We supply restaurants, hotels and care homes, whose staff walk kilometres a day between kitchen and table.
We want an autonomous serving and delivery robot that takes dishes out on trays, waits at the table and drives itself back.

1. Volume and price: 300 a year, a middle-priced product.
2. Load: three levels, 10 kg on each, 30 kg in all. Each takes a 360 × 270 mm serving tray, with 160 mm clear above the lower two. Lowest level at least 500 mm above the floor, highest no more than 1,080 mm. A litre spilled on level ground stays on its level.
3. Size: at most 460 mm wide, 700 mm long and 1,250 mm high. It must turn round in an 800 mm aisle. Two people lift it into a van, so at most 55 kg empty.
4. Driving: 1 m/s, 5 degree slopes, 10 mm door sills, loaded or empty.
5. Stopping: emergency stop within 0.5 m on level ground. It stays put on the slope, also when its power fails. One person can push a dead robot aside.
6. Energy: 10 hours of work on a charge, then recharged within 8 hours on our existing docks. These have two contact strips, centred 112 and 134 mm above the floor, giving 5 A, and an infrared beacon.
7. Sensing: it sees feet and chair legs over at least 240 degrees at shin height, and reads the infrared position tags on our ceilings.
8. People: a touch display for staff, another facing guests, and a link to the site's Wi-Fi.
9. Surroundings: indoors, mopped floors, drinks spilled from above.
10. Service: one technician changes the battery with hand tools, leaving the trays in place.
11. Maker: a general equipment builder with sheet-metal, welding, machining, coating, printing and electronics shops, and the usual suppliers of mouldings, castings, extrusions, motors and sensors.

---

**What the floor asks for**

I allow 45 kg empty, so 75 kg loaded. A 5 degree slope pulls with 75 × 9.81 × sin 5° = 64 N. Stopping from 1 m/s in 0.5 m needs 1 m/s². I let the controller use 1.5 m/s², which is 113 N at the floor.

**1. Turning in the aisle**

Two driven wheels, 294 mm apart near mid-length, steer by their speed difference. A steered axle loses because it can't turn the robot within its own length. Four castors carry the corners. The base is 364 × 530 mm. The farthest corner is the head's rear edge, 346 mm behind the axle and 100 mm to the side. It sweeps a 360 mm radius, so a 720 mm circle.

**2. Six wheels on an uneven floor**

- Fixed to one plate, the castors would lift the drive wheels off at a sill.
- Sprung drive wheels need (64 + 113) / 0.6 = 295 N to brake a full load downhill at a friction of 0.6. That leaves the empty robot's castors 146 of its 441 N.
- I choose a rocker on each side, without springs. It carries the drive wheel 72 mm behind its pivot and the front castor's swivel 122 mm ahead. Driving forward, the castor wheel trails to 93 mm, so the drive wheel takes 93/165 = 56% of the pivot's load, empty or full.

With the weight over mid-base the pivots carry 231/311 = 74% of it. The drive wheels then have about 0.56 × 0.74 × 736 = 305 N, which grips with 183 N against the slope's 64 N.

The rocker is 8 mm steel plate. Its wheels stand 46 mm outboard of its two composite bushes, which lie 18 mm apart. With 272 N on the pivot the outer bush takes 272 / 2 + 272 × 46 / 18 = 831 N, or 831 / (16 × 12) = 4.3 MPa. Rubber stops let the castor fall 7 and rise 5 degrees.

**3. The nod that free rockers allow**

The body rests on the pivots and the rear castors. With the loaded centre of mass about 0.55 m up and 80 mm behind the pivots, it starts to nod at 9.81 × 80 / (550 − 120) = 1.8 m/s². Braking at 1.5 m/s² down 5 degrees amounts to 2.4. An oil damper on each rocker's tail therefore resists the nod. It closes freely, so a castor drops at once. It adds no grip: with the rear castors lifting, braking with 177 N would leave the drive wheels (733 × 173 − 177 × 550) / 165 = 179 N, which grips with only 107 N, so they slip first.

**4. Drive within 52 mm**

Only 52 mm lies between the wheel housing's wall and the tyre, too little for an in-line geared motor of this torque. Bought 24 V hub motors with 170 mm tyres need only 10 mm of it, for their flange, and leave the rest to the rocker.

- Torque: the slope asks 64 × 0.085 / 2 = 2.7 N m a wheel, against 5 rated and 13 peak.
- Speed: 180 rpm gives 1.6 m/s.
- Bearings: two 6003 in each hub, rated in kilonewtons, for a wheel load under 0.2 kN.
- Mounting: four M6 on a 36 mm square take 13 / (4 × 0.0255) = 127 N each at peak.

**5. Battery low, electrics dry**

A 25.6 V, 25 Ah pack holds 640 Wh, against 10 × 55 = 550 Wh for ten hours. It hangs through the 4 mm bottom plate, 57 mm above the floor, in a folded steel box. A cradle of 3 mm steel round that box holds the rocker pivots. An aluminium housing over each tyre catches spray and carries that wheel's motor driver. The power board lies behind the pack.

**6. A slot for the lidar**

The lidar looks out of a slot 210 to 260 mm high, open at the front and both sides. The slot's back wall has a nose behind the lidar and runs back at 45 degrees, so about 267 degrees stay clear. The shell is cut there and can't carry the trays. Four aluminium uprights do, the front pair hidden behind the nose. They hold an upper plate whose folded sides, 88 mm high, reach forward over the slot.

**7. Trays held at the sides**

One rear post with cantilevered trays would be simpler. But 98 N acting 250 mm out on each of three trays would tip a 40 × 20 mm tube enough to drop the top tray's front by some 6 mm, and it would bounce. Two side frames of 30 × 20 × 1.5 mm steel tube hold each tray at four points instead, the top one's rear pair by way of a cross beam. Their front tubes lean back, so the top tray's front pair sits near its middle; its rim is 4 mm thick, against 3 mm on the lower two. The post remains, to help carry the head, its two cables and the stop button's wires.

The trays are aluminium, 316 × 499 mm, welded tight with a 17 mm rim. Each holds about 310 × 494 × 15 mm = 2.3 litres.

**8. A head that talks by radio**

The aluminium hood carries two 7 inch touch displays and a turret for the ceiling camera. Its sides are ABS, because metal would screen the Wi-Fi aerial. The staff display sits behind the hood's face, so that metal meets a wall first.

**9. Dock, stop and dead robot**

Two copper bars, 80 mm wide, sit at the dock's heights on springs with 4 mm of travel. A stop button sunk in the rear wall, safe from walls and chair backs, would sit only 180 mm above the floor and take fingers, not a flat palm. So a 40 mm palm button stands on top of the head, 1,123 mm up and 20 mm clear of the turret, where walls and chair backs meet the head or frame first. Its wires share the head's supply plug, so pulling that plug stops the robot too. After a stop the drivers still brake and hold the wheels. If the supply fails, a relay shorts the windings. Two switches under the rear lift that short, so the robot can be pushed.

**Making 300 a year**

- Shell, chassis, brackets and decks: laser cut and folded, since 300 a year doesn't repay moulds. The 1.2 mm steel shell is butt-welded, ground and powder coated. It floats 1.5 mm on its screws to take up welding error.
- Frames: bent and sawn tube. The tight rear corners are solid plate elbows with spigots that locate the tubes.
- Pivot lugs and bosses: reamed after welding, so that heat can't spoil the bores.
- Contact block: milled acetal. Turret: turned aluminium. Head sides: printed.
- Bought: motors, castors, dampers, battery, computers, sensors, displays, switches, bushes and fastenings.

**Assembly and service**

1. Fit the cradle, guards, dock box and battery box to the bottom plate.
2. Lower in the rockers with motors and dampers, pin them, and add the castors.
3. Add the wheel housings with drivers, the battery with its lid, the power board and the uprights.
4. Lower the shell over the chassis. Lidar and depth camera go in from below on their own plate.
5. Fit the upper plate with the navigation computer, then gasket and front deck.
6. Screw on the finished rack, then the head. Its leads pass down the post with their plugs on.
7. Slide in the rear deck.

Motor leads leave the hollow axles in a bow that takes the rocker's swing. For a battery change, four screws free the rear deck and four the lid. The pack then lifts out by its handles under the lowest tray.

**Check against the brief**

1. Volume: met by processes that need no moulds. Price: not costed.
2. Load: 10 kg a level is the design load; to be tested. Space: met, with at least 188 mm between levels, 167 mm at the screw ears along the sides, and about 410 mm of length on the top tray ahead of the head. Tray floors stand 554 to 953 mm up: met. Spill: met on the level; on 5 degrees a tray keeps only about 0.4 litre.
3. Size: met, 364 × 603 × 1,126 mm, turning in 720 mm. Castors swung outward on both sides make it 416 mm wide at the floor. Mass: not yet shown; the estimated 45 kg leaves 10 kg for the wheel brakes and damper valves, and all has to be weighed together.
4. Speed and climbing: met by calculation. Braking at 1.5 m/s² downhill: missed, so the controller needs a lower limit there. Sills: the rockers' swing covers 12 mm, but crossing is to be tested. Taken slowly, a 10 mm sill needs about 0.98 × 198 = 194 N at the loaded front castors, against 0.6 × 349 = 210 N of grip, as the drive force shifts load from these castors to the drive wheels. On a wet floor the robot may stall, loaded or empty, so the controller takes sills at 0.5 m/s. After a halt at one it may have to back off for a run-up, still to be worked out.
5. Stopping distance: 0.33 m at 1.5 m/s², to be tested. Holding on the slope with power: met by calculation, 2.7 of 5 N m. After an emergency stop a smaller supply holds the wheels, so that case is to be tested. Without power: missed. It creeps at an estimated 0.2 m/s on 5 degrees, so it must be parked on the level. Each drive wheel needs a spring-applied brake that power holds off, stronger than the slope's 2.7 N m, and one lever must free both, only while the person pushing holds it. Their room, mass, price and power have to be worked out. Pushing a dead robot: about 15 N estimated, to be tested; it then has no brake.
6. Ten hours: not yet shown. Without the wheel brakes and damper valves the pack lasts 640 / 55 = 11.6 hours nominal. Those may add at most 640 / 10 − 55 = 9 W on average, so the whole robot's draw has to be measured with them in. Charge: 25 Ah / 5 A = 5 hours plus the taper with the robot off, to be tested. Left on, it may draw at most 5 − 25 / 8 = 1.9 A; its draw there has to be measured. Dock heights: met. To be asked: the docks' voltage, as the pack needs about 29 V, and their depth, as the head reaches 70 mm behind the pressed contacts.
7. View: met, 267 degrees. Ceiling tags and beacon: to be tested.
8. Displays: met. Wi-Fi: to be tested.
9. Spills and mopping: to be tested.
10. Battery change: met, eight screws; the 181 mm pack passes the 192 mm between deck and tray.
11. Maker: met by the processes above; springs, rubber and foam are bought to drawing.

One hazard remains. A steady push of about 50 N on the staff display, against held wheels, slowly lifts the empty robot's rear. The dampers need valves that lock out the nod unless the robot is driving; whether these fit beside the rockers, and how hard a push then tips it over its front castors, has to be worked out and tested.

The model that follows still lacks the wheel brakes and the damper valves. I won't release it for building until both are in.

design.py (build123d, millimetres) builds the pieces and their assembly, and ends with product, the parts list, where each made piece names the folder of its shop programs. Its other words: bodies: what moves as one, the first standing still; joins: how the copies of a body hold; joints: a tree, each at 0 in the pose drawn; stops: copies that meet at the end of a range; loops: pins that close a linkage; rolls: how it runs on the floor; springs: their two ends; cables: drawn only; order: each copy with the way it comes from, and how far; show: about six seconds of the product at work; along: threaded on before the wire is fixed; carries: the load of its use; yearly: how many are made in a year; spec: the ratings, loads, sizes and flows of such a product; drives: what moves each axis; tools: tool points with their payload. Part 1 of 4:

FILE: design.py
"""Open-frame serving robot: a two-wheel base on four castors, two arched frames, three trays and a head with two screens."""

import math
from itertools import accumulate, pairwise

from build123d import *


# ---------------------------------------------------------------- sizes (front toward -y, the robot's left toward +x)
CLEAR = {3: 3.4, 4: 4.5, 5: 5.5, 6: 6.6}  # clearance holes
PITCH = {3: 0.5, 4: 0.7, 5: 0.8, 6: 1}
CLINCH = {3: (4.2, 6.3, 1.5), 4: (5.4, 7.9, 2), 5: (6.4, 8.7, 2), 6: (8.7, 11, 4)}  # self-clinching nuts: hole, body, height
STANDOFF_D = 4.2
RIVET_HOLE, RIVET_HEAD_T = 7, 1  # M5 rivet nuts
WELD_NUT_HOLE = 8  # M6 weld nuts, DIN 929
LOOSE = {3: 4, 4: 5.5, 5: 6, 6: 7.5}  # holes that take up the tolerances of welded parts
STUD_HOLE = 6  # clears the flange of an M4 weld stud
WIDE_HOLE, WIDE_WASHER = 7, (12, 4.3, 1.6)  # an M4 screw floats 1.5 mm each way under a DIN 7349 washer
SIDES = (1, -1)

# Shell
BASE_W, BASE_L, SHELL_T = 364, 530, 1.2
SHELL_Z, SLOT_Z0, SLOT_Z1, DECK_Z = 105, 210, 260, 360
HALF_W, HALF_L = BASE_W / 2, BASE_L / 2
IN_W, IN_L = HALF_W - SHELL_T, HALF_L - SHELL_T
CHIN_R, CHIN_RETURN, REAR_R, REAR_RETURN = 22, 24, 6, 16
SLOT_END, NOSE_Y, NOSE_HALF, SLOT_LAP = -30, -166, 44, 6  # the slot's walls run back from the nose at 45 degrees
FRONT_WINDOW, FRONT_WINDOW_Z = (82, 31), 137
REAR_WINDOW, REAR_WINDOW_Z = (66, 42), 196
PANE_T, PANE_LAP = 2, 5
HATCH, HATCH_Z, HATCH_GAP, HATCH_SCREWS = (194, 88), 300, 0.6, (184, 78)
HATCH_FRAME_T, HATCH_FRAME_LAP = 1.5, 10
VENT, VENT_PITCH, VENTS, VENT_Z = (178, 2.5), 5, 5, 279
TAB_W, TAB_Z = 126, 66
BUTTON_AT, BUTTON_HOLE = (-111, 187), 19.2
JACK_AT, JACK_HOLE = (-77, 187), 12.2
SONAR_X, SONAR_Z, SONAR_HOLE = 16, 85, 18.3
LUG_T, LUG_W, LUG_LEG, LUG_HOLE = 2, 20, 19, 12
SIDE_LUG_Y, END_LUG_X = (-135, 130), (80, 94)  # front and rear

# Charging contacts
CONTACT, CONTACT_T, CONTACT_EDGE, CONTACT_Z, CONTACT_SLOT = (80, 11), 13, 4, (134, 112), (86, 16)
BLOCK, BLOCK_T, BLOCK_STUD_X = (118, 44), 25, 51
BLOCK_Z = sum(CONTACT_Z) / 2
CONTACT_TRAVEL, CONTACT_PIN_X, CONTACT_PLAY, CONTACT_TAP = 4, 25, 0.4, 6
SLEEVE_D, SLEEVE_L, SLEEVE_HOLE = 5, 20, 5.3
CONTACT_SPRING, SPRING_SEAT_D = dict(wire=0.6, outer=8, active_coils=6, free_length=22, fitted_length=15), 8.6
BLOCK_BACK = IN_L - BLOCK_T
CONTACT_BACK = BLOCK_BACK + SLEEVE_L
POCKET_DEPTH = IN_L - CONTACT_BACK + CONTACT_TRAVEL
SEAT_DEPTH = IN_L - CONTACT_BACK + CONTACT_SPRING["fitted_length"]
DOCK_T, DOCK_HALF, DOCK_FRONT, DOCK_FLANGE, DOCK_SCREWS = 1.5, 62, 200, 20, [(s * 74, y) for s in SIDES for y in (216, 248)]

# Brake releases: a switch for each wheel under the dock box opens its windings' short, so that a dead robot can be wheeled away
RELEASE_X, RELEASE_Y, RELEASE_CUT, RELEASE_RIM, RELEASE_DEPTH, RELEASE_TILT = 32, 222, (28.5, 22), (31, 25, 2.2), 17, 8
RELEASE_TAB, RELEASE_TAB_PITCH = (0.8, 6.3, 9), (10, 11)

# Chassis
PLATE_T, PLATE_GAP = 4, 1.5  # the gap takes up the welded shell's tolerance
PLATE_Z = SHELL_Z + PLATE_T
WHEEL_D, WHEEL_W, WHEEL_Y, TRACK, RIM_D = 170, 48, -8, 294, 138
AXLE_Z = WHEEL_D / 2
WHEEL_NOTCH_X, WHEEL_NOTCH_L = 79, 182
CRADLE_T, CRADLE_Z, CRADLE_W, CRADLE_L, CRADLE_FOOT, CRADLE_GAP = 3, 38, 240, 184, 25, (86, 52)  # the guards round it leave room for the tyres' swing
FOOT_HOLE_Y, CRADLE_SCREW_X, LID_SCREW_X = 106, (58, 96), 22
GUARD_T, GUARD_Z, GUARD_X0, GUARD_X1 = 2, 41, 100, 179
GUARD_SCREW_X, GUARD_SCREW_Z = 107, (57, 85)
CASTOR_X, CASTOR_Y, CASTOR_D, CASTOR_W, CASTOR_TRAIL, CASTOR_CROWN, CASTOR_FORK_W = 144, 202, 70, 28, 29, 62, 42
CASTOR_PLATE, CASTOR_HOLES, CASTOR_T = (68, 74), (56, 58), 2.5
CASTORS = [(s * CASTOR_X, e * CASTOR_Y) for e in (-1, 1) for s in SIDES]

# Suspension: on each side a rocker carries the hub motor and the front castor, so that the tyre's grip grows with the load
PIVOT_Y, PIVOT_Z = -80, 120
DROOP, BUMP = 7, 5  # degrees that the castor falls and rises; a 12 mm sill takes 5.6 and 3.3, the foot of a 5 degree ramp 3.9
MOTOR_X, MOTOR_FLANGE, PILOT_D, MOTOR_HOLES = 113, 50, 20, 36  # hub motor flange: four M6 on a 36 mm square
ARM_T, ARM_FOOT, ARM_BELLY_Z, ARM_CREST_Z = 8, 40, 58, 152
ARM_X = MOTOR_X - ARM_T / 2
SEAT_T, SEAT_X = 6, (99, CASTOR_X + CASTOR_PLATE[0] / 2)
SEAT_WAY_X, SEAT_WAY_Y = 93, (-250, -156)  # opening in the bottom plate for the front castor's seat and fork
ROCKER_STOP, ROCKER_STOP_R, DROOP_STOP_Y, BUMP_STOP_Y = (20, 30, 10), 5, -138, 50
CRADLE_FLOOR = CRADLE_Z + CRADLE_T
PIVOT_D, PIVOT_FIT, PIVOT_PLAY, BOSS_D, BOSS_FIT = 16, 0.025, 0.3, 25, 0.2  # the pin is f7, in H7 bores
BUSH_D, BUSH_L, BUSH_FLANGE, BUSH_T, BUSH_PRESS = 18, 12, 24, 1, 0.04
PIVOT_LUG_T, PIVOT_LUG_X, PIVOT_LUG_REAR, PIVOT_LUG_TOP = 4, (82, 117), -61, 140
BOSS_X = sum(PIVOT_LUG_X) / 2
BOSS_L = PIVOT_LUG_X[1] - PIVOT_LUG_X[0] - PIVOT_LUG_T - 2 * (BUSH_T + PIVOT_PLAY)
KEEPER, KEEPER_T, KEEPER_HOLES = (34, 14), 2, [(s * 11, 14) for s in SIDES]  # its holes are measured from the pin's axis
KEEPER_X = PIVOT_LUG_X[0] - PIVOT_LUG_T / 2
PIN_L, PIN_HEAD, PIN_CHAMFER, GROOVE_D, GROOVE_PLAY = 45, 3, 1, 12, 0.2

# Pitch dampers: one on each rocker's tail keeps the body from nodding forward in a stop, and closes freely, so that a castor drops at once
DAMPER_TOP, DAMPER_FOOT = (72, 171), (30, 72)  # its eyes, y and z: 120 mm from the pivot, and 93 to 118 apart over the rocker's swing
DAMPER_L, DAMPER_STROKE, DAMPER_TUBE, DAMPER_ROD, DAMPER_BODY, DAMPER_END = 120, 30, 12, 4, 60, 14
DAMPER_EYE, DAMPER_BUSH, DAMPER_BORE = (12, 8), (9, 15), 6.1  # diameter and width
SHOULDER_D, SHOULDER_L, SHOULDER_THREAD, SHOULDER_NECK, SHOULDER_HEAD = 6, 16, 9.5, (3.86, 2.4), (10, 4.5)  # ISO 7379, M5
DAMPER_LUG_W, DAMPER_LUG_T = 2 * (WHEEL_Y + CRADLE_L / 2 - CRADLE_T - DAMPER_TOP[0]), 8
DAMPER_X = MOTOR_X - ARM_T - SHOULDER_L / 2

# Wheel housings, which also carry the motor drivers
HOUSING_T, HOUSING_X, HOUSING_Y, HOUSING_TOP, HOUSING_FOOT = 1.5, (69, 179), (-104, 94), 185.5, 20
HOUSING_SKIRT_Z, ARM_WINDOW_X, ARM_WINDOW_Z = 114, 120, 156
HOUSING_SCREWS = [(x, y + e * 12) for x in (135, 165) for e, y in zip((-1, 1), HOUSING_Y)]
LEAD_AT = (100, -62)

# Hub motor, along its axle from the flange's seat
HUB_IN = (TRACK - WHEEL_W) / 2 - MOTOR_X
HUB_OUT = HUB_IN + WHEEL_W
FLANGE_T, SHAFT_D, BEARING_D, BEARING_W, BEARING_SPLIT, BEARING_AT = 8, 17, 35, 10, 22.8, (11, 45)  # bearings 6003
STATOR_D, STACK, STACK_AT, SLOTS, POLES, AIR_GAP, MAGNET_T, IRON_D = 115, 20, 23, 27, 30, 0.5, 3, 130

# Battery
BATTERY, BATTERY_Z, PAD_T, PAD_SQUEEZE = (125, 166, 175), 57, 6, 2
PACK_VOLTS, PEAK_AMPS = 25.6, 13  # each motor gives 1 N m an ampere
BOX_T, BOX_HALF, BOX_FLANGE, LID_W, LID_HALF = 1.5, 66, 13, 70, 89
BOX_SCREWS = [(s * 73.5, WHEEL_Y + e * 45) for s in SIDES for e in (-1, 1)]
HANDLE, HANDLE_WEB, HANDLE_RISE = (130, 100), (15, 1.5), 45  # a webbing handle on each side of the pack
BATTERY_TOP, PAD, PAD_R, PAD_Y = BATTERY_Z + BATTERY[2], (LID_W, 30), 5, 62  # three pads under the pack, two at the ends of the lid

# Inner frame
UPRIGHT_D, UPRIGHT_L, UPRIGHT_TAP = 20, 160, 16
BEAM_Y, BEAM_HOLE_X, BEAM_L, BEAM_FLANGE, BEAM_T = (-135, 130), (40, 140), 296, 30, 2
UPRIGHTS = [(s * x, y) for x, y in zip(BEAM_HOLE_X, BEAM_Y) for s in SIDES]
BEAM_NUTS = [(s * x, y) for x, y in zip(BEAM_HOLE_X[::-1], BEAM_Y) for s in SIDES]
SUPPORT_T, SUPPORT_HALF, SUPPORT_LIP, SUPPORT_Y = 2.5, 180, 30, (-261, 260)
SERVICE_OPENING, SERVICE_Y = (220, 233), -2.5  # passes the battery and its lid
DRIVER_OPENING = (298, 136)  # and widens over the motor drivers
STAND_T, STAND_W, STAND_Y, STAND_HALF, STAND_FOOT, STAND_SCREW_X = 3, 30, 246, 112, 22, 125
SUPPORT_Z = PLATE_Z + UPRIGHT_L
SUPPORT_TOP = SUPPORT_Z + SUPPORT_T
GROMMET_AT, GROMMET_HOLE = (125, 202), 25
GROMMETS = [(s * GROMMET_AT[0], GROMMET_AT[1]) for s in SIDES]
CHANNEL_X, SADDLE_Y = 79, (-25, 70)  # the harness runs over the wheel housings, clear of the battery

# Sensors and electronics
LIDAR_Y, LIDAR_D, LIDAR_COLLAR = -208, 45, 60
LIDAR_Z, LIDAR_HOLES = 172, 48
BRACKET_T, LIDAR_LEG_X, CAMERA_LEG_X, BRACKET_FOOT = 2, 38, 36, 18
CAMERA, CAMERA_Y, CAMERA_HOLE_X = (80, 20, 22), -250, 12
CAMERA_Z = FRONT_WINDOW_Z - CAMERA[2] / 2
LIDAR_FEET = [(s * (LIDAR_LEG_X + 11), LIDAR_Y + e * 18) for s in SIDES for e in (-1, 1)]
CAMERA_FEET = [(s * (CAMERA_LEG_X + 11), CAMERA_Y) for s in SIDES]
SENSOR_WAY_HALF, SENSOR_WAY_Y, SENSOR_LAP = 59, -172, 12  # lidar and depth camera come out downward on a plate of their own
SENSOR_SCREWS = [(s * (SENSOR_WAY_HALF + SENSOR_LAP / 2), y) for s in SIDES for y in (-236, -180)]
DOCK_CAMERA, DOCK_CAMERA_Y, DOCK_BRACKET_Z, DOCK_STUD_Z, DOCK_HOLE_X = (56, 20, 44), 246, 224, 238, 20
BOARD_T, BOARD_CORNER, BOARD_HOLE, BOARD_STANDOFF = 1.6, 3, 3.2, 12
BOARD_Z = SHELL_Z + BOARD_STANDOFF
POWER_BOARD, POWER_AT, POWER_HOLES = (200, 90), (0, 153), [(x, y) for x in (-95, 0, 95) for y in (-40, 40)]
DRIVER_BOARD, DRIVER_AT, DRIVER_HOLES = (120, 80), (128, 22), [(x, y) for x in (-55.5, 55.5) for y in (-16, 35.5)]
DRIVER_STANDOFF = 8
DRIVER_Z = HOUSING_TOP - HOUSING_T + DRIVER_STANDOFF
POWER_PLUGS = {"battery": (-70, -28), "right drive": (12, -27), "left drive": (26, -27), "right control": (44, -39), "left control": (68, -39), "gauge": (14, -41),
               "power button": (-76, -10), "socket": (-76, 30), "dock": (-58, 35), "lidar": (-42, 39), "head": (-30, 39), "right sonar": (-16, 39),
               "left sonar": (16, 39), "dock camera": (32, 39), "computer": (54, 39), "stop button": (-88, 15)}
DRIVER_PLUGS = {"power": (-39, 20), "phases": (7, 30), "control": (43, -19.5), "encoder": (-43, -16), "release": (53.5, 22)}
BOARD_POSTS = [(POWER_AT[0] + x, POWER_AT[1] + y) for x, y in POWER_HOLES]
COMPUTER, COMPUTER_Y, COMPUTER_HOLES, EAR_T = (134, 84, 36), 202, (110, 94), 1.5
IMU, IMU_HOLES, IMU_X, IMU_Y = (36, 36, 14), 46, 130, -80
COUPLER, COUPLER_AT = (26, 12, 9), (-105, 165)

# Rack: steel tube 30 x 20, post 40 x 20
DECK_T, DECK_SEAM, DECK_GAP = 1.5, -130, 0.5
DECK_SCREWS, DECK_TAB = [(s * 146, y) for s in SIDES for y in (-108, 225)], 16
DECK_LIP = 4  # the rear deck's edge sheds drips past the vents and gives the fingers a grip
GASKET_T, GASKET_BAND, GASKET_INSET, STRIP, STRIP_T = 2, 10, 0.2, (14, 500), 1.5  # the decks lap over the shell on a gasket, squeezed to the strips' thickness
LAND_Z = DECK_Z - DECK_T - STRIP_T  # top of the shell and of all that carries the gasket
TUBE_D, TUBE_W, TUBE_WALL, TUBE_R = 30, 20, 1.5, 2
FRAME_X, FRAME_TOP, LEG_Y, ARCH_Y, ARCH_LEAN = 169, 1023, 245, -242, 15
ARCH_BENDS = ((1400, 13), (350, 13), (150, 49))  # centre-line radius and angle, from the foot up
ARCH_GRIP = 45  # a straight for the clamp ahead of the tightest bend
ELBOW_R, ELBOW_ARM = 6, 6
SPIGOT_L, SPIGOT_W, SPIGOT_T, SPIGOT_ROOT = 10, 19.6, 16.8, 3.5
ELBOW_Y, ELBOW_Z = LEG_Y - TUBE_D / 2 - ELBOW_R, FRAME_TOP - TUBE_D - ELBOW_R  # centre of the corner's arcs
RAIL_SCREW_Y, PLUG_HOLE = (-160, -100, 140, 190), 12
POST_W, POST_Y = 40, 250
DUCT, DUCT_SLEEVE, DUCT_WALL, DUCT_END, KEY_HOLE = (24, 15), (23.8, 14.8), 1, 7, 10  # the duct passes an RJ45 plug
FRAME_IN = FRAME_X - TUBE_W / 2
TRAY_Z, TRAY_H, TRAY_FRONT, TRAY_R, RIM_T, TRAY_T = (552, 761, 951), 17, -260, 30, (3, 3, 4), 2  # the top tray overhangs most
RIM_H = (TRAY_H, TRAY_H, 16)  # the top rim is stock flat bar, and leaves a step for the weld
TRAY_HALF, TRAY_REAR = FRAME_IN - RIVET_HEAD_T, POST_Y - TUBE_W / 2 - RIVET_HEAD_T
EAR_Z, EAR_W = -6, 14
TRAY_SCREW_Z, ARCH_EAR_W, TRAY_STUD_X = -12, 18, 125  # the trays are screwed on under their floors
CROSS_TOP = TRAY_Z[2] + TRAY_H
CROSS_Z = CROSS_TOP - TUBE_D
CLEAT_T, CLEAT_W, CLEAT_LEG, CLEAT_HOLE = 2, 20, 16, 9
LEG_HOLE_Z = (TRAY_Z[0] + EAR_Z, TRAY_Z[1] + EAR_Z, CROSS_Z - CLEAT_HOLE)

# Head
HEAD_W, HEAD_H, HEAD_FRONT, HEAD_REAR, FACE_LEAN, MENU_LEAN, MENU_DROP = 200, 113, 156, 341, 20, 28, 3.5
MENU_WINDOW, GLASS_PLAY = (184, 100), 0.2  # the menu screen lies behind the hood, which takes the knocks
HOOD_T, HOOD_R, HOOD_LIP, HEAD_FLOOR_T = 1.5, 5, 26, 3
HEAD_Z = CROSS_TOP + HEAD_FLOOR_T
CROWN = (HEAD_FRONT + HEAD_H * math.tan(math.radians(FACE_LEAN)), HEAD_REAR - HEAD_H * math.tan(math.radians(MENU_LEAN)))
GLASS, GLASS_T, PANEL, TAPE_T = (194, 108), 1.1, (165, 100), 0.5  # 7 inch panel behind a wider cover glass
CHEEK_T, CHEEK_GAP, CHEEK_X, CHEEK_RIM = 2, 0.6, 99.5, (1.6, 8)
TURRET_D, TURRET_H, TURRET_Y = 70, 42, 239
TURRET_BORE, TURRET_WINDOW, TURRET_SCREWS, TURRET_TAP = 54, 62, 31, 6
STOP_X, STOP_HOLE, STOP_HEAD, STOP_RISE = 75, 22.3, 40, 39  # far enough from the turret for a flat palm
LIP_SCREWS = [(s * 70, y) for s in SIDES for y in (HEAD_FRONT + 18, HEAD_REAR - 18)]
CHEEK_FOOT_X, CHEEK_FOOT_Y, HEAD_SCREW_X = 91, (215, 290), 70
HEAD_BOARD, HEAD_BOARD_Y, HEAD_BOARD_HOLES, HEAD_STANDOFF = (100, 54), 211, (92, 46), 8
SPEAKER_Y, SPEAKER_HOLES, CEILING_HOLE_X, CEILING_GROMMET = 290, 33, 16, 10

LOW = (Align.CENTER, Align.CENTER, Align.MIN)
HIGH = (Align.CENTER, Align.CENTER, Align.MAX)
X, Y, Z = Vector(1, 0, 0), Vector(0, 1, 0), Vector(0, 0, 1)


# ---------------------------------------------------------------- features that many pieces share
def grid(dx, dy, x=0, y=0):
    return [(x + s * dx / 2, y + e * dy / 2) for s in SIDES for e in (-1, 1)]


def ring(r, count):
    return [(r * math.cos(math.tau * k / count), r * math.sin(math.tau * k / count)) for k in range(count)]


def bent(points, t, r=None):
    """Section of a folded sheet. The points run along one face, the metal lies to their left, r is the inside radius."""
    r = r or t
    face = [Vector(*p) for p in points]
    ways = [(b - a).normalized() for a, b in pairwise(face)]
    lefts = [Z.cross(w) for w in ways]
    mitres = [lefts[0], *((a + b) / (1 + a.dot(b)) for a, b in pairwise(lefts)), lefts[-1]]
    back = [p + m * t for p, m in zip(face, mitres)]
    outside = [a.cross(b).Z > 0 for a, b in pairwise(ways)]
    with BuildSketch() as section:
        with BuildLine():
            FilletPolyline(*face, radius=[r + t if o else r for o in outside])
            FilletPolyline(*back, radius=[r if o else r + t for o in outside])
            Line(face[0], back[0])
            Line(face[-1], back[-1])
        make_face()
    return section.sketch


def hat(half, foot, height, t):
    """Hat section standing on its two feet; half and height are outside sizes."""
    return bent([(half + foot, t), (half, t), (half, height), (-half, height), (-half, t), (-half - foot, t)], t)


def trough(half, flange, depth, t):
    """Trough section with its floor on 0 and two flanges turned out, their tops at depth."""
    return bent([(-half - flange, depth - t), (-half, depth - t), (-half, 0), (half, 0), (half, depth - t), (half + flange, depth - t)], t)


def tube(w, h):
    with BuildSketch() as section:
        RectangleRounded(w, h, TUBE_R)
        RectangleRounded(w - 2 * TUBE_WALL, h - 2 * TUBE_WALL, TUBE_R - TUBE_WALL, mode=Mode.SUBTRACT)
    return section.sketch


def holes(d, places, start, end, plane=Plane.XY):
    """Round holes square to the plane, from start to end along its normal."""
    with Locations(*[plane.location * Pos(u, v, (start + end) / 2) for u, v in places]):
        Cylinder(d / 2, abs(end - start), mode=Mode.SUBTRACT)


def tapped(m, places, depth, plane):
    """Blind tapped holes that go in against the plane's normal: thread, then three pitches of tap drill and its point."""
    core, deep = (m - PITCH[m]) / 2, depth + 3 * PITCH[m]
    with BuildSketch(Plane.XZ) as section:
        Polygon((0, 0), (0, -deep - 0.6 * core), (core, -deep), (core, -depth), (m / 2, -depth), (m / 2, 0), align=None)
    for u, v in places:
        add(plane.location * Pos(u, v) * Solid.revolve(section.sketch.face(), 360, Axis.Z), mode=Mode.SUBTRACT)


def ring_of(outer, inner, height):
    with BuildPart() as part:
        Cylinder(outer / 2, height, align=LOW)
        Cylinder(inner / 2, height, align=LOW, mode=Mode.SUBTRACT)
    return part.part


def revolved(*outline):
    """A round part about z from its half section (radius, height)."""
    with BuildPart() as part:
        with BuildSketch(Plane.XZ):
            Polygon(*outline, align=None)
        revolve(axis=Axis.Z)
    return part.part


def between(left, front, right, rear, r=0):
    """A rectangle given by its four sides."""
    with BuildSketch() as plan:
        with Locations(((left + right) / 2, (front + rear) / 2)):
            Rectangle(abs(right - left), abs(rear - front))
        if r:
            fillet(plan.vertices(), r)
    return plan.sketch


def on_driver(side, x, y):
    """Where a point of a motor driver board lies in the robot."""
    return side * (DRIVER_AT[0] - y), DRIVER_AT[1] + side * x


def lug_places():
    """Where each shell lug meets the wall, and the way into the base."""
    return [(Vector(s * IN_W, y), X * -s) for s in SIDES for y in SIDE_LUG_Y] + [(Vector(s * x, e * IN_L), Y * -e) for s in SIDES for e, x in zip((-1, 1), END_LUG_X)]


LUG_SCREWS = [tuple(p + way * LUG_HOLE)[:2] for p, way in lug_places()]
FRONT_CASTOR_SCREWS, CASTOR_SCREWS = ([p for x, y in pair for p in grid(*CASTOR_HOLES, x, y)] for pair in (CASTORS[:2], CASTORS[2:]))
HOUSING_FEET = [(s * x, y) for s in SIDES for x, y in HOUSING_SCREWS]


def foot_holes(*xs):
    return [(s * x, e * FOOT_HOLE_Y) for x in xs for s in SIDES for e in (-1, 1)]


# ---------------------------------------------------------------- chassis
def make_bottom_plate():
    with BuildPart() as plate:
        with BuildSketch() as outline:
            Rectangle(2 * (IN_W - PLATE_GAP), 2 * (IN_L - PLATE_GAP))
            fillet(outline.vertices().group_by(Axis.Y)[0], CHIN_R - SHELL_T - PLATE_GAP)
            fillet(outline.vertices().group_by(Axis.Y)[-1], REAR_R - SHELL_T - PLATE_GAP)
            with Locations(*[(s * HALF_W, WHEEL_Y) for s in SIDES]):
                RectangleRounded(2 * (HALF_W - WHEEL_NOTCH_X), WHEEL_NOTCH_L, 3, mode=Mode.SUBTRACT)
            with Locations((0, WHEEL_Y)):  # battery well
                RectangleRounded(2 * BOX_HALF + 4, BATTERY[1] + 4, 2, mode=Mode.SUBTRACT)
            with Locations((0, HALF_L)):  # way for the contact block
                RectangleRounded(2 * DOCK_HALF + 4, 2 * (HALF_L - DOCK_FRONT - 5), 3, mode=Mode.SUBTRACT)
            for s in SIDES:
                add(between(s * SEAT_WAY_X, SEAT_WAY_Y[0], s * BASE_W, SEAT_WAY_Y[1], 6), mode=Mode.SUBTRACT)
            add(between(-SENSOR_WAY_HALF, -BASE_L, SENSOR_WAY_HALF, SENSOR_WAY_Y, 3), mode=Mode.SUBTRACT)
        extrude(amount=PLATE_T)
        holes(WELD_NUT_HOLE, CASTOR_SCREWS, 0, PLATE_T)
        holes(CLEAR[6], [(x, WHEEL_Y + y) for x, y in foot_holes(LID_SCREW_X, *CRADLE_SCREW_X)] + UPRIGHTS, 0, PLATE_T)
        holes(4, SENSOR_SCREWS + BOX_SCREWS + DOCK_SCREWS, 0, PLATE_T)
        holes(CLEAR[4], HOUSING_FEET, 0, PLATE_T)
        holes(WIDE_HOLE, LUG_SCREWS, 0, PLATE_T)
        holes(STANDOFF_D, BOARD_POSTS, 0, PLATE_T)
    return plate.part


def make_sensor_plate():
    half = SENSOR_WAY_HALF + SENSOR_LAP
    with BuildPart() as plate:
        extrude(between(-half, PLATE_GAP - IN_L, half, SENSOR_WAY_Y + SENSOR_LAP / 2, 3), PLATE_T)
        holes(4, LIDAR_FEET + CAMERA_FEET, 0, PLATE_T)
        holes(CLEAR[4], SENSOR_SCREWS, 0, PLATE_T)
    return plate.part


def make_drive_cradle():
    depth = SHELL_Z - CRADLE_Z
    with BuildPart() as cradle:
        extrude(Plane.YZ * trough(CRADLE_L / 2, CRADLE_FOOT, depth, CRADLE_T), CRADLE_W / 2, both=True)
        with Locations(*[(0, e * CRADLE_L / 2) for e in SIDES]):  # air gap under the battery
            Box(CRADLE_GAP[0], 24, CRADLE_GAP[1] - CRADLE_Z, align=LOW, mode=Mode.SUBTRACT)
        holes(CLINCH[6][0], foot_holes(LID_SCREW_X, *CRADLE_SCREW_X), 0, depth)
        holes(CLINCH[4][0], [(s * GUARD_SCREW_X, z - CRADLE_Z) for s in SIDES for z in GUARD_SCREW_Z], -CRADLE_L / 2, CRADLE_L / 2, Plane.XZ)
    return cradle.part


def make_wheel_guard():
    half, height = CRADLE_L / 2 + GUARD_T, SHELL_Z - 0.5 - GUARD_Z
    with BuildPart() as guard:
        extrude(bent([(GUARD_X0, -half), (GUARD_X1, -half), (GUARD_X1, half), (GUARD_X0, half)], GUARD_T), height, dir=Z)
        with Locations((0, 0, height)):  # clears the cradle's flanges
            Box(CRADLE_W + 2, 2 * half, 14, mode=Mode.SUBTRACT)
        holes(CLEAR[4], [(GUARD_SCREW_X, z - GUARD_Z) for z in GUARD_SCREW_Z], -half, half, Plane.XZ)
    return guard.part


def make_dock_box():
    depth, rear = SHELL_Z - TAB_Z, IN_L - PLATE_GAP
    with BuildPart() as box:
        extrude(Plane.XZ.offset(-rear) * trough(DOCK_HALF, DOCK_FLANGE, depth, DOCK_T), rear - DOCK_FRONT, dir=-Y)
        holes(CLEAR[4], DOCK_SCREWS, 0, depth)
        with Locations(*[(s * RELEASE_X, RELEASE_Y) for s in SIDES]):
            Box(*RELEASE_CUT[::-1], DOCK_T, align=LOW, mode=Mode.SUBTRACT)
    return box.part


def stop_face(y, z, swing):
    """Front and rear end of the arm's edge that lies flat on the rubber stop at y, z when the castor has risen by swing."""
    ends = [Vector(y + e * ROCKER_STOP[1] / 2 - PIVOT_Y, z + ROCKER_STOP[2] - PIVOT_Z).rotate(Axis.Z, swing) for e in (-1, 1)]
    return [(PIVOT_Y + end.X, PIVOT_Z + end.Y) for end in ends]


def make_rocker_arm():
    """From the castor's seat it arches over the bottom plate, passes the pivot and drops to the hub motor; x runs along the robot, y upward."""
    seat, toe, heel, half = SHELL_Z + SEAT_T, -CASTOR_Y - ARM_FOOT / 2, -CASTOR_Y + ARM_FOOT / 2, MOTOR_FLANGE / 2 + 3
    tail = stop_face(BUMP_STOP_Y, CRADLE_FLOOR, BUMP)
    with BuildPart() as arm:
        with BuildSketch() as outline:
            Polygon((toe, seat), (heel, seat), *stop_face(DROOP_STOP_Y, PLATE_Z, -DROOP), (PIVOT_Y - 20, PIVOT_Z - 4), (PIVOT_Y - 13, PIVOT_Z - 18),
                    (WHEEL_Y - half, ARM_BELLY_Z), (WHEEL_Y + half, ARM_BELLY_Z), *tail, (tail[1][0], AXLE_Z), (WHEEL_Y + half, AXLE_Z + half),
                    (PIVOT_Y + 10, PIVOT_Z + 22), (SEAT_WAY_Y[1], ARM_CREST_Z), (toe, seat + 16), align=None)
            fillet(outline.vertices().filter_by(lambda v: v.Y > PIVOT_Z + 20), 40)
        extrude(amount=ARM_T / 2, both=True)
        holes(BOSS_D + BOSS_FIT, [(PIVOT_Y, PIVOT_Z)], -ARM_T, ARM_T)
        holes(PILOT_D, [(WHEEL_Y, AXLE_Z)], -ARM_T, ARM_T)
        holes(CLEAR[6], grid(MOTOR_HOLES, MOTOR_HOLES, WHEEL_Y, AXLE_Z), -ARM_T, ARM_T)
        holes(5, [DAMPER_FOOT], -ARM_T, ARM_T)
    return arm.part


def make_pivot_boss():
    with BuildPart() as boss:
        Cylinder(BOSS_D / 2, BOSS_L)
        holes(BUSH_D, [(0, 0)], -BOSS_L, BOSS_L)
        chamfer(boss.edges().filter_by(GeomType.CIRCLE).filter_by(lambda e: e.radius < BOSS_D / 2 - 1), BUSH_T)
    return boss.part


def make_castor_seat():
    with BuildPart() as seat:
        extrude(between(SEAT_X[0] - CASTOR_X, -CASTOR_PLATE[1] / 2, SEAT_X[1] - CASTOR_X, CASTOR_PLATE[1] / 2, 5), SEAT_T)
        holes(6, grid(*CASTOR_HOLES), 0, SEAT_T)
    return seat.part


def make_pivot_lug():
    """Stands in the cradle's front corner, one on each side of a rocker; its origin is on the pin's axis."""
    with BuildPart() as lug:
        with BuildSketch() as outline:
            add(between(WHEEL_Y - CRADLE_L / 2 + CRADLE_T - PIVOT_Y, CRADLE_FLOOR - PIVOT_Z, PIVOT_LUG_REAR - PIVOT_Y, PIVOT_LUG_TOP - PIVOT_Z))
            chamfer(outline.vertices().group_by(Axis.Y)[0].sort_by(Axis.X)[0], CRADLE_T + 1)  # clears the cradle's bend
            fillet(outline.vertices().group_by(Axis.Y)[-1], 4)
        extrude(amount=PIVOT_LUG_T / 2, both=True)
        holes(PIVOT_D, [(0, 0)], -PIVOT_LUG_T, PIVOT_LUG_T)
        holes(4, KEEPER_HOLES, -PIVOT_LUG_T, PIVOT_LUG_T)
    return lug.part


def make_damper_lug():
    """Stands in the cradle's rear corner; its origin is on the axis of the damper's upper eye."""
    half = DAMPER_LUG_W / 2
    with BuildPart() as lug:
        with BuildSketch() as outline:
            add(between(-half, CRADLE_FLOOR - DAMPER_TOP[1], half, half))
            chamfer(outline.vertices().group_by(Axis.Y)[0].sort_by(Axis.X)[-1], CRADLE_T + 1)  # clears the cradle's bend
            fillet(outline.vertices().group_by(Axis.Y)[-1], 4)
        extrude(amount=DAMPER_LUG_T / 2, both=True)
        holes(5, [(0, 0)], -DAMPER_LUG_T, DAMPER_LUG_T)
    return lug.part


def make_pivot_pin():
    with BuildPart() as pin:
        Cylinder((PIVOT_D - PIVOT_FIT) / 2, PIN_L, align=LOW)
        chamfer(pin.edges().filter_by(GeomType.CIRCLE), PIN_CHAMFER)
        with Locations((0, 0, PIN_HEAD - GROOVE_PLAY / 2)):
            add(ring_of(PIVOT_D, GROOVE_D, KEEPER_T + GROOVE_PLAY), mode=Mode.SUBTRACT)
    return pin.part


def make_pin_keeper():
    """Its lower edge lies in the pin's groove."""
    edge = GROOVE_D / 2 + GROOVE_PLAY
    with BuildPart() as keeper:
        extrude(between(-KEEPER[0] / 2, edge, KEEPER[0] / 2, edge + KEEPER[1], 2), KEEPER_T / 2, both=True)
        holes(CLEAR[4], KEEPER_HOLES, -KEEPER_T, KEEPER_T)
    return keeper.part


def make_rocker_stop():
    with BuildPart() as stop:
        with BuildSketch():
            RectangleRounded(*ROCKER_STOP[:2], ROCKER_STOP_R)
        extrude(amount=ROCKER_STOP[2])
    return stop.part


def wheel_housing(side):
    """Keeps what the tyre throws off away from the electrics."""
    (inner, outer), (front, rear), high, bend = HOUSING_X, HOUSING_Y, HOUSING_TOP - PLATE_Z, 2 * HOUSING_T
    middle, half, skirt = (front + rear) / 2, (rear - front) / 2, HOUSING_SKIRT_Z - PLATE_Z
    with BuildPart() as housing:
        extrude(Plane((inner + bend, middle, 0), Y, X) * hat(half, HOUSING_FOOT, high, HOUSING_T), outer - inner - bend, dir=X)
        extrude(Plane.XZ.offset(-middle) * bent([(inner + 2 * bend, high), (inner, high), (inner, skirt)], HOUSING_T), half - bend - HOUSING_T, both=True)
        extrude(between(inner + bend, front - HOUSING_FOOT, ARM_WINDOW_X, front + bend), ARM_WINDOW_Z - PLATE_Z, mode=Mode.SUBTRACT)
        extrude(between(inner + bend, rear - bend, ARM_WINDOW_X, rear + HOUSING_FOOT), skirt, mode=Mode.SUBTRACT)
        holes(CLINCH[4][0], HOUSING_SCREWS, 0, HOUSING_T)
        holes(STANDOFF_D, [on_driver(1, *hole) for hole in DRIVER_HOLES], high - HOUSING_T, high)
        holes(GROMMET_HOLE, [LEAD_AT], high - HOUSING_T, high)
        if side < 0:
            mirror(about=Plane.YZ, mode=Mode.REPLACE)
    return housing.part


def make_left_wheel_housing():
    return wheel_housing(1)


def make_right_wheel_housing():
    return wheel_housing(-1)


BOX_Z = BATTERY_Z - PAD_T + PAD_SQUEEZE - BOX_T
LID_Z = BATTERY_TOP + PAD_T - PAD_SQUEEZE


def make_battery_box():
    depth = PLATE_Z + BOX_T - BOX_Z
    with BuildPart() as box:
        extrude(Plane.XZ * trough(BOX_HALF, BOX_FLANGE, depth, BOX_T), BATTERY[1] / 2, both=True)
        holes(CLEAR[4], [(x, y - WHEEL_Y) for x, y in BOX_SCREWS], 0, depth)
    return box.part


def make_battery_lid():
    with BuildPart() as lid:
        extrude(Plane.YZ * hat(LID_HALF, CRADLE_FOOT, LID_Z + BOX_T - PLATE_Z, BOX_T), LID_W / 2, both=True)
        holes(CLEAR[6], foot_holes(LID_SCREW_X), 0, BOX_T)
    return lid.part


def make_battery_pad():
    with BuildPart() as pad:
        with BuildSketch():
            RectangleRounded(*PAD, PAD_R)
        extrude(amount=PAD_T)
    return pad.part


def make_upright():
    with BuildPart() as upright:
        Cylinder(UPRIGHT_D / 2, UPRIGHT_L, align=LOW)
        chamfer(upright.edges().filter_by(GeomType.CIRCLE), 0.5)
        tapped(6, [(0, 0)], UPRIGHT_TAP, Plane.XY.offset(UPRIGHT_L))
        tapped(6, [(0, 0)], UPRIGHT_TAP, Plane(z_dir=-Z, origin=(0, 0, 0)))
    return upright.part


RAIL_SCREWS = [(s * FRAME_X, y) for s in SIDES for y in RAIL_SCREW_Y]
COMPUTER_SCREWS = grid(*COMPUTER_HOLES, 0, COMPUTER_Y) + [(IMU_X, IMU_Y + e * IMU_HOLES / 2) for e in SIDES]
STAND_SCREWS = [(s * STAND_SCREW_X, STAND_Y) for s in SIDES]


def make_support_plate():
    """Floor of the upper bay; its sides are the two beams that carry the rack out over the lidar slot."""
    half, lip, high = SUPPORT_HALF, SUPPORT_HALF - SUPPORT_LIP, LAND_Z - SUPPORT_Z
    with BuildPart() as plate:
        section = bent([(-lip, high), (-half, high), (-half, 0), (half, 0), (half, high), (lip, high)], SUPPORT_T)
        extrude(Plane.XZ.offset(-SUPPORT_Y[0]) * section, SUPPORT_Y[1] - SUPPORT_Y[0], dir=Y)
        with BuildSketch():  # air rises through it to the vents
            with Locations((0, SERVICE_Y)):
                RectangleRounded(*SERVICE_OPENING, 8)
            with Locations((0, DRIVER_AT[1])):
                RectangleRounded(*DRIVER_OPENING, 4)
        extrude(amount=SUPPORT_T, mode=Mode.SUBTRACT)
        with BuildSketch(Plane.XY.offset(high)):  # tabs for the rear deck's screws
            with Locations(*[(math.copysign(lip, x), y) for x, y in DECK_SCREWS]):
                RectangleRounded(2 * (lip - DECK_SCREWS[0][0]) + DECK_TAB, DECK_TAB, 3)
        extrude(amount=-SUPPORT_T)
        holes(STANDOFF_D, DECK_SCREWS, high - SUPPORT_T, high)
        holes(CLINCH[4][0], STAND_SCREWS, 0, SUPPORT_T)
        holes(CLEAR[6], UPRIGHTS, 0, SUPPORT_T)
        holes(CLINCH[6][0], BEAM_NUTS, 0, SUPPORT_T)
        holes(CLINCH[6][0], RAIL_SCREWS, high - SUPPORT_T, high)
        holes(GROMMET_HOLE, GROMMETS, 0, SUPPORT_T)
        holes(CLINCH[3][0], COMPUTER_SCREWS, 0, SUPPORT_T)
    return plate.part


def make_deck_beam():
    half, high = BEAM_FLANGE / 2, LAND_Z - SUPPORT_TOP
    screws = [(s * x, 0) for s in SIDES for x in BEAM_HOLE_X]
    with BuildPart() as beam:
        extrude(Plane.YZ * bent([(-half, 0), (half, 0), (half, high), (-half, high)], BEAM_T), BEAM_L / 2 + 1, both=True)
        holes(CLEAR[6], screws, 0, BEAM_T)
        holes(12, screws, high - BEAM_T, high)  # the driver goes through these
        holes(44, [(x, high / 2) for x in (-90, 0, 90)], -half, 0, Plane.XZ)
    return beam.part


def make_post_stand():
    """Bridges the computer and carries the post, so that the rear deck comes off by itself."""
    high = LAND_Z - SUPPORT_TOP
    with BuildPart() as stand:
        extrude(Plane.XZ * hat(STAND_HALF, STAND_FOOT, high, STAND_T), STAND_W / 2, both=True)
        holes(LOOSE[4], [(x, 0) for x, _ in STAND_SCREWS], 0, STAND_T)
        with BuildSketch():
            with Locations((0, POST_Y - STAND_Y)):
                SlotOverall(*DUCT)
        extrude(amount=high, mode=Mode.SUBTRACT)
        holes(8, [(s * COMPUTER_HOLES[0] / 2, COMPUTER_Y + COMPUTER_HOLES[1] / 2 - STAND_Y) for s in SIDES], 0, high)  # the driver goes through these
    return stand.part


def make_lidar_bracket():
    with BuildPart() as bracket:
        extrude(Plane.XZ * hat(LIDAR_LEG_X, BRACKET_FOOT, LIDAR_Z - SHELL_Z, BRACKET_T), LIDAR_COLLAR / 2, both=True)
        holes(CLEAR[4], [(x, y - LIDAR_Y) for x, y in LIDAR_FEET], 0, BRACKET_T)
        holes(CLEAR[3], grid(LIDAR_HOLES, LIDAR_HOLES), 0, LIDAR_Z)
    return bracket.part


def make_camera_bracket():
    with BuildPart() as bracket:
        extrude(Plane.XZ * hat(CAMERA_LEG_X, BRACKET_FOOT, CAMERA_Z - SHELL_Z, BRACKET_T), CAMERA[1] / 2, both=True)
        holes(CLEAR[4], [(x, 0) for x, _ in CAMERA_FEET], 0, BRACKET_T)
        holes(CLEAR[3], [(s * CAMERA_HOLE_X, 0) for s in SIDES], 0, CAMERA_Z)
    return bracket.part


def board(size, mounting):
    with BuildPart() as laminate:
        with BuildSketch():
            RectangleRounded(*size, BOARD_CORNER)
        extrude(amount=BOARD_T)
        holes(BOARD_HOLE, mounting, 0, BOARD_T)
    return laminate.part


def make_power_board():
    return board(POWER_BOARD, POWER_HOLES)


def make_driver_board():
    return board(DRIVER_BOARD, DRIVER_HOLES)


# ---------------------------------------------------------------- shell: butt-welded on a fixture and ground flush
def make_side_wall():
    front, rear = CHIN_RETURN - HALF_L, HALF_L - REAR_RETURN
    with BuildPart() as wall:
        with BuildSketch(Plane.YZ) as outline:
            Polygon((front, SHELL_Z), (rear, SHELL_Z), (rear, LAND_Z), (-HALF_L, LAND_Z), (-HALF_L, SLOT_Z1),
                    (SLOT_END, SLOT_Z1), (SLOT_END, SLOT_Z0), (front, SLOT_Z0), align=None)
            fillet(outline.vertices().group_by(Axis.X)[0].sort_by(Axis.Y)[0], 2 * SHELL_T)
        extrude(amount=SHELL_T / 2, both=True)
    return wall.part


def make_rear_wall():
    with BuildPart() as wall:
        section = bent([(HALF_W, -REAR_RETURN), (HALF_W, 0), (-HALF_W, 0), (-HALF_W, -REAR_RETURN)], SHELL_T, REAR_R - SHELL_T)
        extrude(Plane.XY.offset(SHELL_Z) * section, LAND_Z - SHELL_Z, dir=Z)
        with BuildSketch(Plane.XZ):  # tab that closes the dock box
            with Locations((0, (TAB_Z + SHELL_Z) / 2)):
                Rectangle(TAB_W, SHELL_Z - TAB_Z)
        extrude(amount=SHELL_T)
        with BuildSketch(Plane.XZ):
            with Locations((0, HATCH_Z)):
                RectangleRounded(HATCH[0] + 2 * HATCH_GAP, HATCH[1] + 2 * HATCH_GAP, 3 + HATCH_GAP)
            with Locations((0, REAR_WINDOW_Z)):
                Rectangle(*REAR_WINDOW)
            with Locations(*[(0, z) for z in CONTACT_Z]):
                SlotOverall(*CONTACT_SLOT)
        extrude(amount=SHELL_T, mode=Mode.SUBTRACT)
        holes(BUTTON_HOLE, [BUTTON_AT], 0, SHELL_T, Plane.XZ)
        holes(JACK_HOLE, [JACK_AT], 0, SHELL_T, Plane.XZ)
        holes(SONAR_HOLE, [(s * SONAR_X, SONAR_Z) for s in SIDES], 0, SHELL_T, Plane.XZ)
    return wall.part


def make_chin():
    """Lower front of the shell, with its two round corners."""
    with BuildPart() as chin:
        section = bent([(-HALF_W, CHIN_RETURN), (-HALF_W, 0), (HALF_W, 0), (HALF_W, CHIN_RETURN)], SHELL_T, CHIN_R - SHELL_T)
        extrude(section, SLOT_Z0 - SHELL_Z, dir=Z)
        with Locations((0, 0, FRONT_WINDOW_Z - SHELL_Z)):
            Box(FRONT_WINDOW[0], 4 * SHELL_T, FRONT_WINDOW[1], mode=Mode.SUBTRACT)
    return chin.part


def behind_slot_wall():
    """The part of the plan that the slot's floor and roof leave open."""
    reach = HALF_W - NOSE_HALF
    y = NOSE_Y + SLOT_LAP
    with BuildSketch() as plan:
        Polygon((-NOSE_HALF, y), (NOSE_HALF, y), (HALF_W, y + reach), (HALF_W, HALF_L), (-HALF_W, HALF_L), (-HALF_W, y + reach), align=None)
    return plan.sketch


def make_brow():
    """Upper front of the shell, folded under as the slot's roof."""
    with BuildPart() as brow:
        extrude(Plane.YZ * bent([(-HALF_L, LAND_Z - SLOT_Z1), (-HALF_L, 0), (0, 0)], SHELL_T), IN_W, both=True)
        extrude(behind_slot_wall(), SHELL_T, dir=Z, mode=Mode.SUBTRACT)
    return brow.part


def make_slot_floor():
    with BuildPart() as floor:
        with BuildSketch() as outline:
            Rectangle(2 * IN_W, 2 * IN_L)
            fillet(outline.vertices().group_by(Axis.Y)[0], CHIN_R - SHELL_T)
            add(behind_slot_wall(), mode=Mode.SUBTRACT)
        extrude(amount=SHELL_T)
        holes(LIDAR_COLLAR + 3, [(0, LIDAR_Y)], 0, SHELL_T)
    return floor.part


def make_slot_wall():
    reach = IN_W - NOSE_HALF
    with BuildPart() as wall:
        extrude(bent([(-IN_W, reach), (-NOSE_HALF, 0), (NOSE_HALF, 0), (IN_W, reach)], SHELL_T), SLOT_Z1 - SLOT_Z0, dir=Z)
    return wall.part


def make_shell_lug():
    with BuildPart() as lug:
        extrude(Plane.XZ * bent([(0, LUG_LEG), (0, 0), (LUG_LEG, 0)], LUG_T), LUG_W / 2, both=True)
        holes(CLINCH[4][0], [(LUG_HOLE, 0)], 0, LUG_T)
    return lug.part


def make_hatch_frame():
    with BuildPart() as frame:
        with BuildSketch():
            RectangleRounded(HATCH[0] + 2 * HATCH_FRAME_LAP, HATCH[1] + 2 * HATCH_FRAME_LAP, 5)
            RectangleRounded(HATCH[0] - 2 * HATCH_FRAME_LAP, HATCH[1] - 8, 12, mode=Mode.SUBTRACT)
        extrude(amount=HATCH_FRAME_T)
        holes(CLINCH[3][0], grid(*HATCH_SCREWS), 0, HATCH_FRAME_T)
    return frame.part


def make_hatch():
    with BuildPart() as hatch:
        with BuildSketch():
            RectangleRounded(*HATCH, 3)
            with Locations((0, VENT_Z - HATCH_Z)), GridLocations(0, VENT_PITCH, 1, VENTS):
                SlotOverall(*VENT, mode=Mode.SUBTRACT)
        extrude(amount=SHELL_T)
        holes(CLEAR[3], grid(*HATCH_SCREWS), 0, SHELL_T)
    return hatch.part


def pane(opening):
    with BuildPart() as window:
        with BuildSketch():
            RectangleRounded(opening[0] + 2 * PANE_LAP, opening[1] + 2 * PANE_LAP, 3)
        extrude(amount=PANE_T)
    return window.part

def make_front_window():
    return pane(FRONT_WINDOW)


def make_rear_window():
    return pane(REAR_WINDOW)


def make_dock_camera_bracket():
    with BuildPart() as bracket:
        extrude(Plane.YZ * bent([(-28, 0), (0, 0), (0, 22)], DOCK_T), DOCK_CAMERA[0] / 2, both=True)
        holes(STUD_HOLE, [(s * DOCK_HOLE_X, DOCK_STUD_Z - DOCK_BRACKET_Z) for s in SIDES], 0, DOCK_T, Plane.XZ)
        holes(CLEAR[3], [(s * DOCK_HOLE_X, DOCK_CAMERA_Y - IN_L) for s in SIDES], 0, DOCK_T)
    return bracket.part


CONTACT_PINS = [(s * CONTACT_PIN_X, z - BLOCK_Z) for z in CONTACT_Z for s in SIDES]


def make_contact_block():
    with BuildPart() as block:
        Box(*BLOCK, BLOCK_T, align=HIGH)
        with BuildSketch():
            with Locations(*[(0, z - BLOCK_Z) for z in CONTACT_Z]):
                SlotOverall(CONTACT[0] + CONTACT_PLAY, CONTACT[1] + CONTACT_PLAY)
        extrude(amount=-POCKET_DEPTH, mode=Mode.SUBTRACT)
        holes(SPRING_SEAT_D, CONTACT_PINS, 0, -SEAT_DEPTH)
        holes(SLEEVE_HOLE, CONTACT_PINS, 0, -BLOCK_T)
        holes(STUD_HOLE, [(s * BLOCK_STUD_X, 0) for s in SIDES], 0, -BLOCK_T)
    return block.part


def make_charging_contact():
    with BuildPart() as contact:
        with BuildSketch():
            SlotOverall(*CONTACT)
        extrude(amount=CONTACT_T)
        fillet(contact.edges().group_by(Axis.Z)[-1], CONTACT_EDGE)
        tapped(3, [(s * CONTACT_PIN_X, 0) for s in SIDES], CONTACT_TAP, Plane((0, 0, 0), X, -Z))
    return contact.part


def make_contact_spring():
    return ring_of(CONTACT_SPRING["outer"], CONTACT_SPRING["outer"] - 2 * CONTACT_SPRING["wire"], CONTACT_SPRING["fitted_length"])


def shell_plan(inset):
    with BuildSketch() as plan:
        Rectangle(BASE_W - 2 * inset, BASE_L - 2 * inset)
        fillet(plan.vertices().group_by(Axis.Y)[0], SHELL_T - inset)
        fillet(plan.vertices().group_by(Axis.Y)[-1], REAR_R - inset)
    return plan.sketch


def make_front_deck():
    """Laps over the shell's edge; its two arms run back under the rails."""
    with BuildPart() as plate:
        with BuildSketch():
            add(shell_plan(0))
            add(between(-FRAME_IN - DECK_GAP, DECK_SEAM - DECK_GAP, FRAME_IN + DECK_GAP, BASE_L, 2), mode=Mode.SUBTRACT)
        extrude(amount=DECK_T)
        holes(LOOSE[6], RAIL_SCREWS, 0, DECK_T)
    return plate.part


def make_rear_deck():
    """The service cover: it lies between the rails and slides out forward, under the lowest tray."""
    with BuildPart() as plate:
        with BuildSketch():
            add(between(2 * DECK_GAP - FRAME_IN, DECK_SEAM + DECK_GAP, FRAME_IN - 2 * DECK_GAP, HALF_L + DECK_LIP, 2))
            with Locations((0, POST_Y + TUBE_W / 2)):
                RectangleRounded(POST_W + 2, 2 * TUBE_W + 2, TUBE_R + 1, mode=Mode.SUBTRACT)
        extrude(amount=DECK_T)
        holes(LOOSE[3], DECK_SCREWS, 0, DECK_T)
    return plate.part


def make_deck_strip():
    """Lies in the gasket under a rail, so that the rack is screwed down on metal."""
    with BuildPart() as strip:
        with BuildSketch():
            RectangleRounded(*STRIP, 2)
        extrude(amount=STRIP_T)
        holes(CLEAR[6], [(0, y) for y in RAIL_SCREW_Y], 0, STRIP_T)
    return strip.part


GASKET_IN = FRAME_IN - GASKET_BAND + 3


def make_deck_gasket():
    """Seals the shell's edge and the seams round the rear deck, and keeps the shell's top from rattling."""
    bands = [-HALF_L + GASKET_BAND, *[y + e * GASKET_BAND / 2 for y in (DECK_SEAM, BEAM_Y[1]) for e in (-1, 1)], BASE_L]
    with BuildPart() as gasket:
        with BuildSketch():
            add(shell_plan(GASKET_INSET))
            for front, rear in zip(bands[::2], bands[1::2]):
                add(between(-GASKET_IN, front, GASKET_IN, rear, 3), mode=Mode.SUBTRACT)
            with Locations(*[(s * FRAME_X, 0) for s in SIDES]):
                RectangleRounded(STRIP[0] + 1, STRIP[1] + 1, 2.5, mode=Mode.SUBTRACT)
        extrude(amount=GASKET_T)
    return gasket.part


def make_post_gasket():
    """Half of the seal round the post and along the rear wall; turned over, it serves the other side."""
    edge = HALF_L - GASKET_INSET
    with BuildPart() as gasket:
        with BuildSketch():
            add(between(0, edge - GASKET_BAND, GASKET_IN, edge))
            add(between(0, STAND_Y - STAND_W / 2, POST_W / 2 + GASKET_BAND, edge))
            with Locations((0, POST_Y)):
                RectangleRounded(POST_W, TUBE_W, TUBE_R, mode=Mode.SUBTRACT)
        extrude(amount=GASKET_T / 2, both=True)
    return gasket.part


# ---------------------------------------------------------------- rack
def heading(lean):
    return Vector(0, math.sin(math.radians(lean)), math.cos(math.radians(lean)))


def arch_line(below=0):
    """Centre line of the arch from its foot (or from so far below it): a straight, two rolled arcs, the drawn bend, and the level top."""
    leans = list(accumulate((angle for _, angle in ARCH_BENDS), initial=ARCH_LEAN))
    chords = [heading(lean + angle / 2) * (2 * radius * math.sin(math.radians(angle / 2))) for lean, (radius, angle) in zip(leans, ARCH_BENDS)]
    grip = heading(leans[2]) * ARCH_GRIP
    rise = FRAME_TOP - TUBE_D / 2 - DECK_Z - grip.Z - sum(chord.Z for chord in chords)
    a, b, c, d, e = accumulate([heading(ARCH_LEAN) * (rise / heading(ARCH_LEAN).Z), *chords[:2], grip, chords[2]])
    with BuildLine(mode=Mode.PRIVATE) as line:
        Line(heading(ARCH_LEAN) * -below, a)
        for start, end, lean in zip((a, b, d), (b, c, e), leans):
            TangentArc(start, end, tangent=heading(lean))
        Line(c, d)
        Line(e, (0, ELBOW_Y - ELBOW_ARM - ARCH_Y, e.Z))
    return line.wire()


def arch_y(z):
    """Where the arch's centre line passes the height z."""
    return ARCH_Y + next(p.Y for e in arch_line().order_edges()[:-1] for p in [e.find_intersection_points(Axis((0, 0, z - DECK_Z), Y))] if p for p in p)


ARCH_SCREWS = [(round(arch_y(z + TRAY_SCREW_Z), 1), z + TRAY_SCREW_Z) for z in TRAY_Z]
ARCH_STUB = 4.5  # ground off again when the foot is levelled


def arch(side):
    with BuildPart() as part:
        sweep(Plane(heading(ARCH_LEAN) * -ARCH_STUB, X, heading(ARCH_LEAN)) * tube(TUBE_W, TUBE_D), arch_line(ARCH_STUB))
        split(bisect_by=Plane.XY)
        holes(RIVET_HOLE, [(y - ARCH_Y, z - DECK_Z) for y, z in ARCH_SCREWS], 0, -side * TUBE_W, Plane.YZ)
    return part.part


def make_left_arch():
    return arch(1)


def make_right_arch():
    return arch(-1)


def make_frame_elbow():
    """Solid corner, too tight to bend in tube; its spigots locate the tubes for welding."""
    outer, middle, tip = ELBOW_R + TUBE_D, ELBOW_R + TUBE_D / 2, ELBOW_ARM + SPIGOT_L
    with BuildPart() as elbow:
        body = bent([(outer, -ELBOW_ARM), (outer, outer), (-ELBOW_ARM, outer)], TUBE_D, ELBOW_R)
        extrude(body, TUBE_W / 2, both=True)
        rims = [e for face in elbow.faces().filter_by(Plane.XY) for e in face.edges() if min(e.center().X, e.center().Y) > 0.1 - ELBOW_ARM]
        fillet(rims, TUBE_R)
        with BuildSketch() as spigots:
            with Locations(Pos(middle, -ELBOW_ARM), Pos(-ELBOW_ARM, middle) * Rot(0, 0, -90)):
                Rectangle(SPIGOT_W + 2 * SPIGOT_ROOT, SPIGOT_L, align=(Align.CENTER, Align.MAX))
                with Locations(*[(s * (SPIGOT_W / 2 + SPIGOT_ROOT), -tip + ELBOW_ARM) for s in SIDES]):
                    SlotOverall(2 * SPIGOT_L, 2 * SPIGOT_ROOT, rotation=90, mode=Mode.SUBTRACT)
        extrude(amount=SPIGOT_T / 2, both=True)
    return elbow.part


LEG_L = ELBOW_Z - ELBOW_ARM - DECK_Z
RAIL_FRONT = ARCH_Y + TUBE_D / 2 / heading(ARCH_LEAN).Z + TUBE_D / 2 * math.tan(math.radians(ARCH_LEAN))  # on the rail's centre line
RAIL_REAR = LEG_Y - TUBE_D / 2
POST_L = CROSS_Z - LAND_Z
TRAY_STUDS = [(s * TRAY_STUD_X, POST_Y - TUBE_W / 2 - CLEAT_HOLE) for s in SIDES]


def make_rear_leg():
    with BuildPart() as leg:
        extrude(tube(TUBE_W, TUBE_D), LEG_L, dir=Z)
        holes(RIVET_HOLE, [(0, z - DECK_Z) for z in LEG_HOLE_Z], 0, -TUBE_W, Plane.YZ)
    return leg.part


def make_bottom_rail():
    with BuildPart() as rail:
        extrude(Plane.XZ.offset(-RAIL_REAR) * tube(TUBE_W, TUBE_D), RAIL_REAR - RAIL_FRONT + TUBE_D, dir=-Y)
        split(bisect_by=Plane((0, RAIL_FRONT, 0), X, heading(ARCH_LEAN + 90)))
        holes(LOOSE[6], [(0, y) for y in RAIL_SCREW_Y], 0, -TUBE_D)
        holes(PLUG_HOLE, [(0, y) for y in RAIL_SCREW_Y], 0, TUBE_D)
    return rail.part


def make_cross_beam():
    with BuildPart() as beam:
        extrude(Plane.YZ * tube(TUBE_W, TUBE_D), FRAME_IN, both=True)
        with BuildSketch():
            SlotOverall(*DUCT)
        extrude(amount=TUBE_D, both=True, mode=Mode.SUBTRACT)
        holes(CLEAR[5], [(s * HEAD_SCREW_X, 0) for s in SIDES], 0, TUBE_D)
        holes(KEY_HOLE, [(s * HEAD_SCREW_X, 0) for s in SIDES], 0, -TUBE_D)  # the head's screws bear on the upper wall, from inside
    return beam.part


def make_post():
    with BuildPart() as post:
        extrude(tube(POST_W, TUBE_W), POST_L, dir=Z)
    return post.part


def make_beam_cleat():
    with BuildPart() as cleat:
        extrude(Plane.XZ * bent([(0, -CLEAT_LEG), (0, 0), (-CLEAT_LEG, 0)], CLEAT_T), CLEAT_W / 2, both=True)
        holes(LOOSE[5], [(0, -CLEAT_HOLE)], 0, -CLEAT_T, Plane.YZ)
    return cleat.part
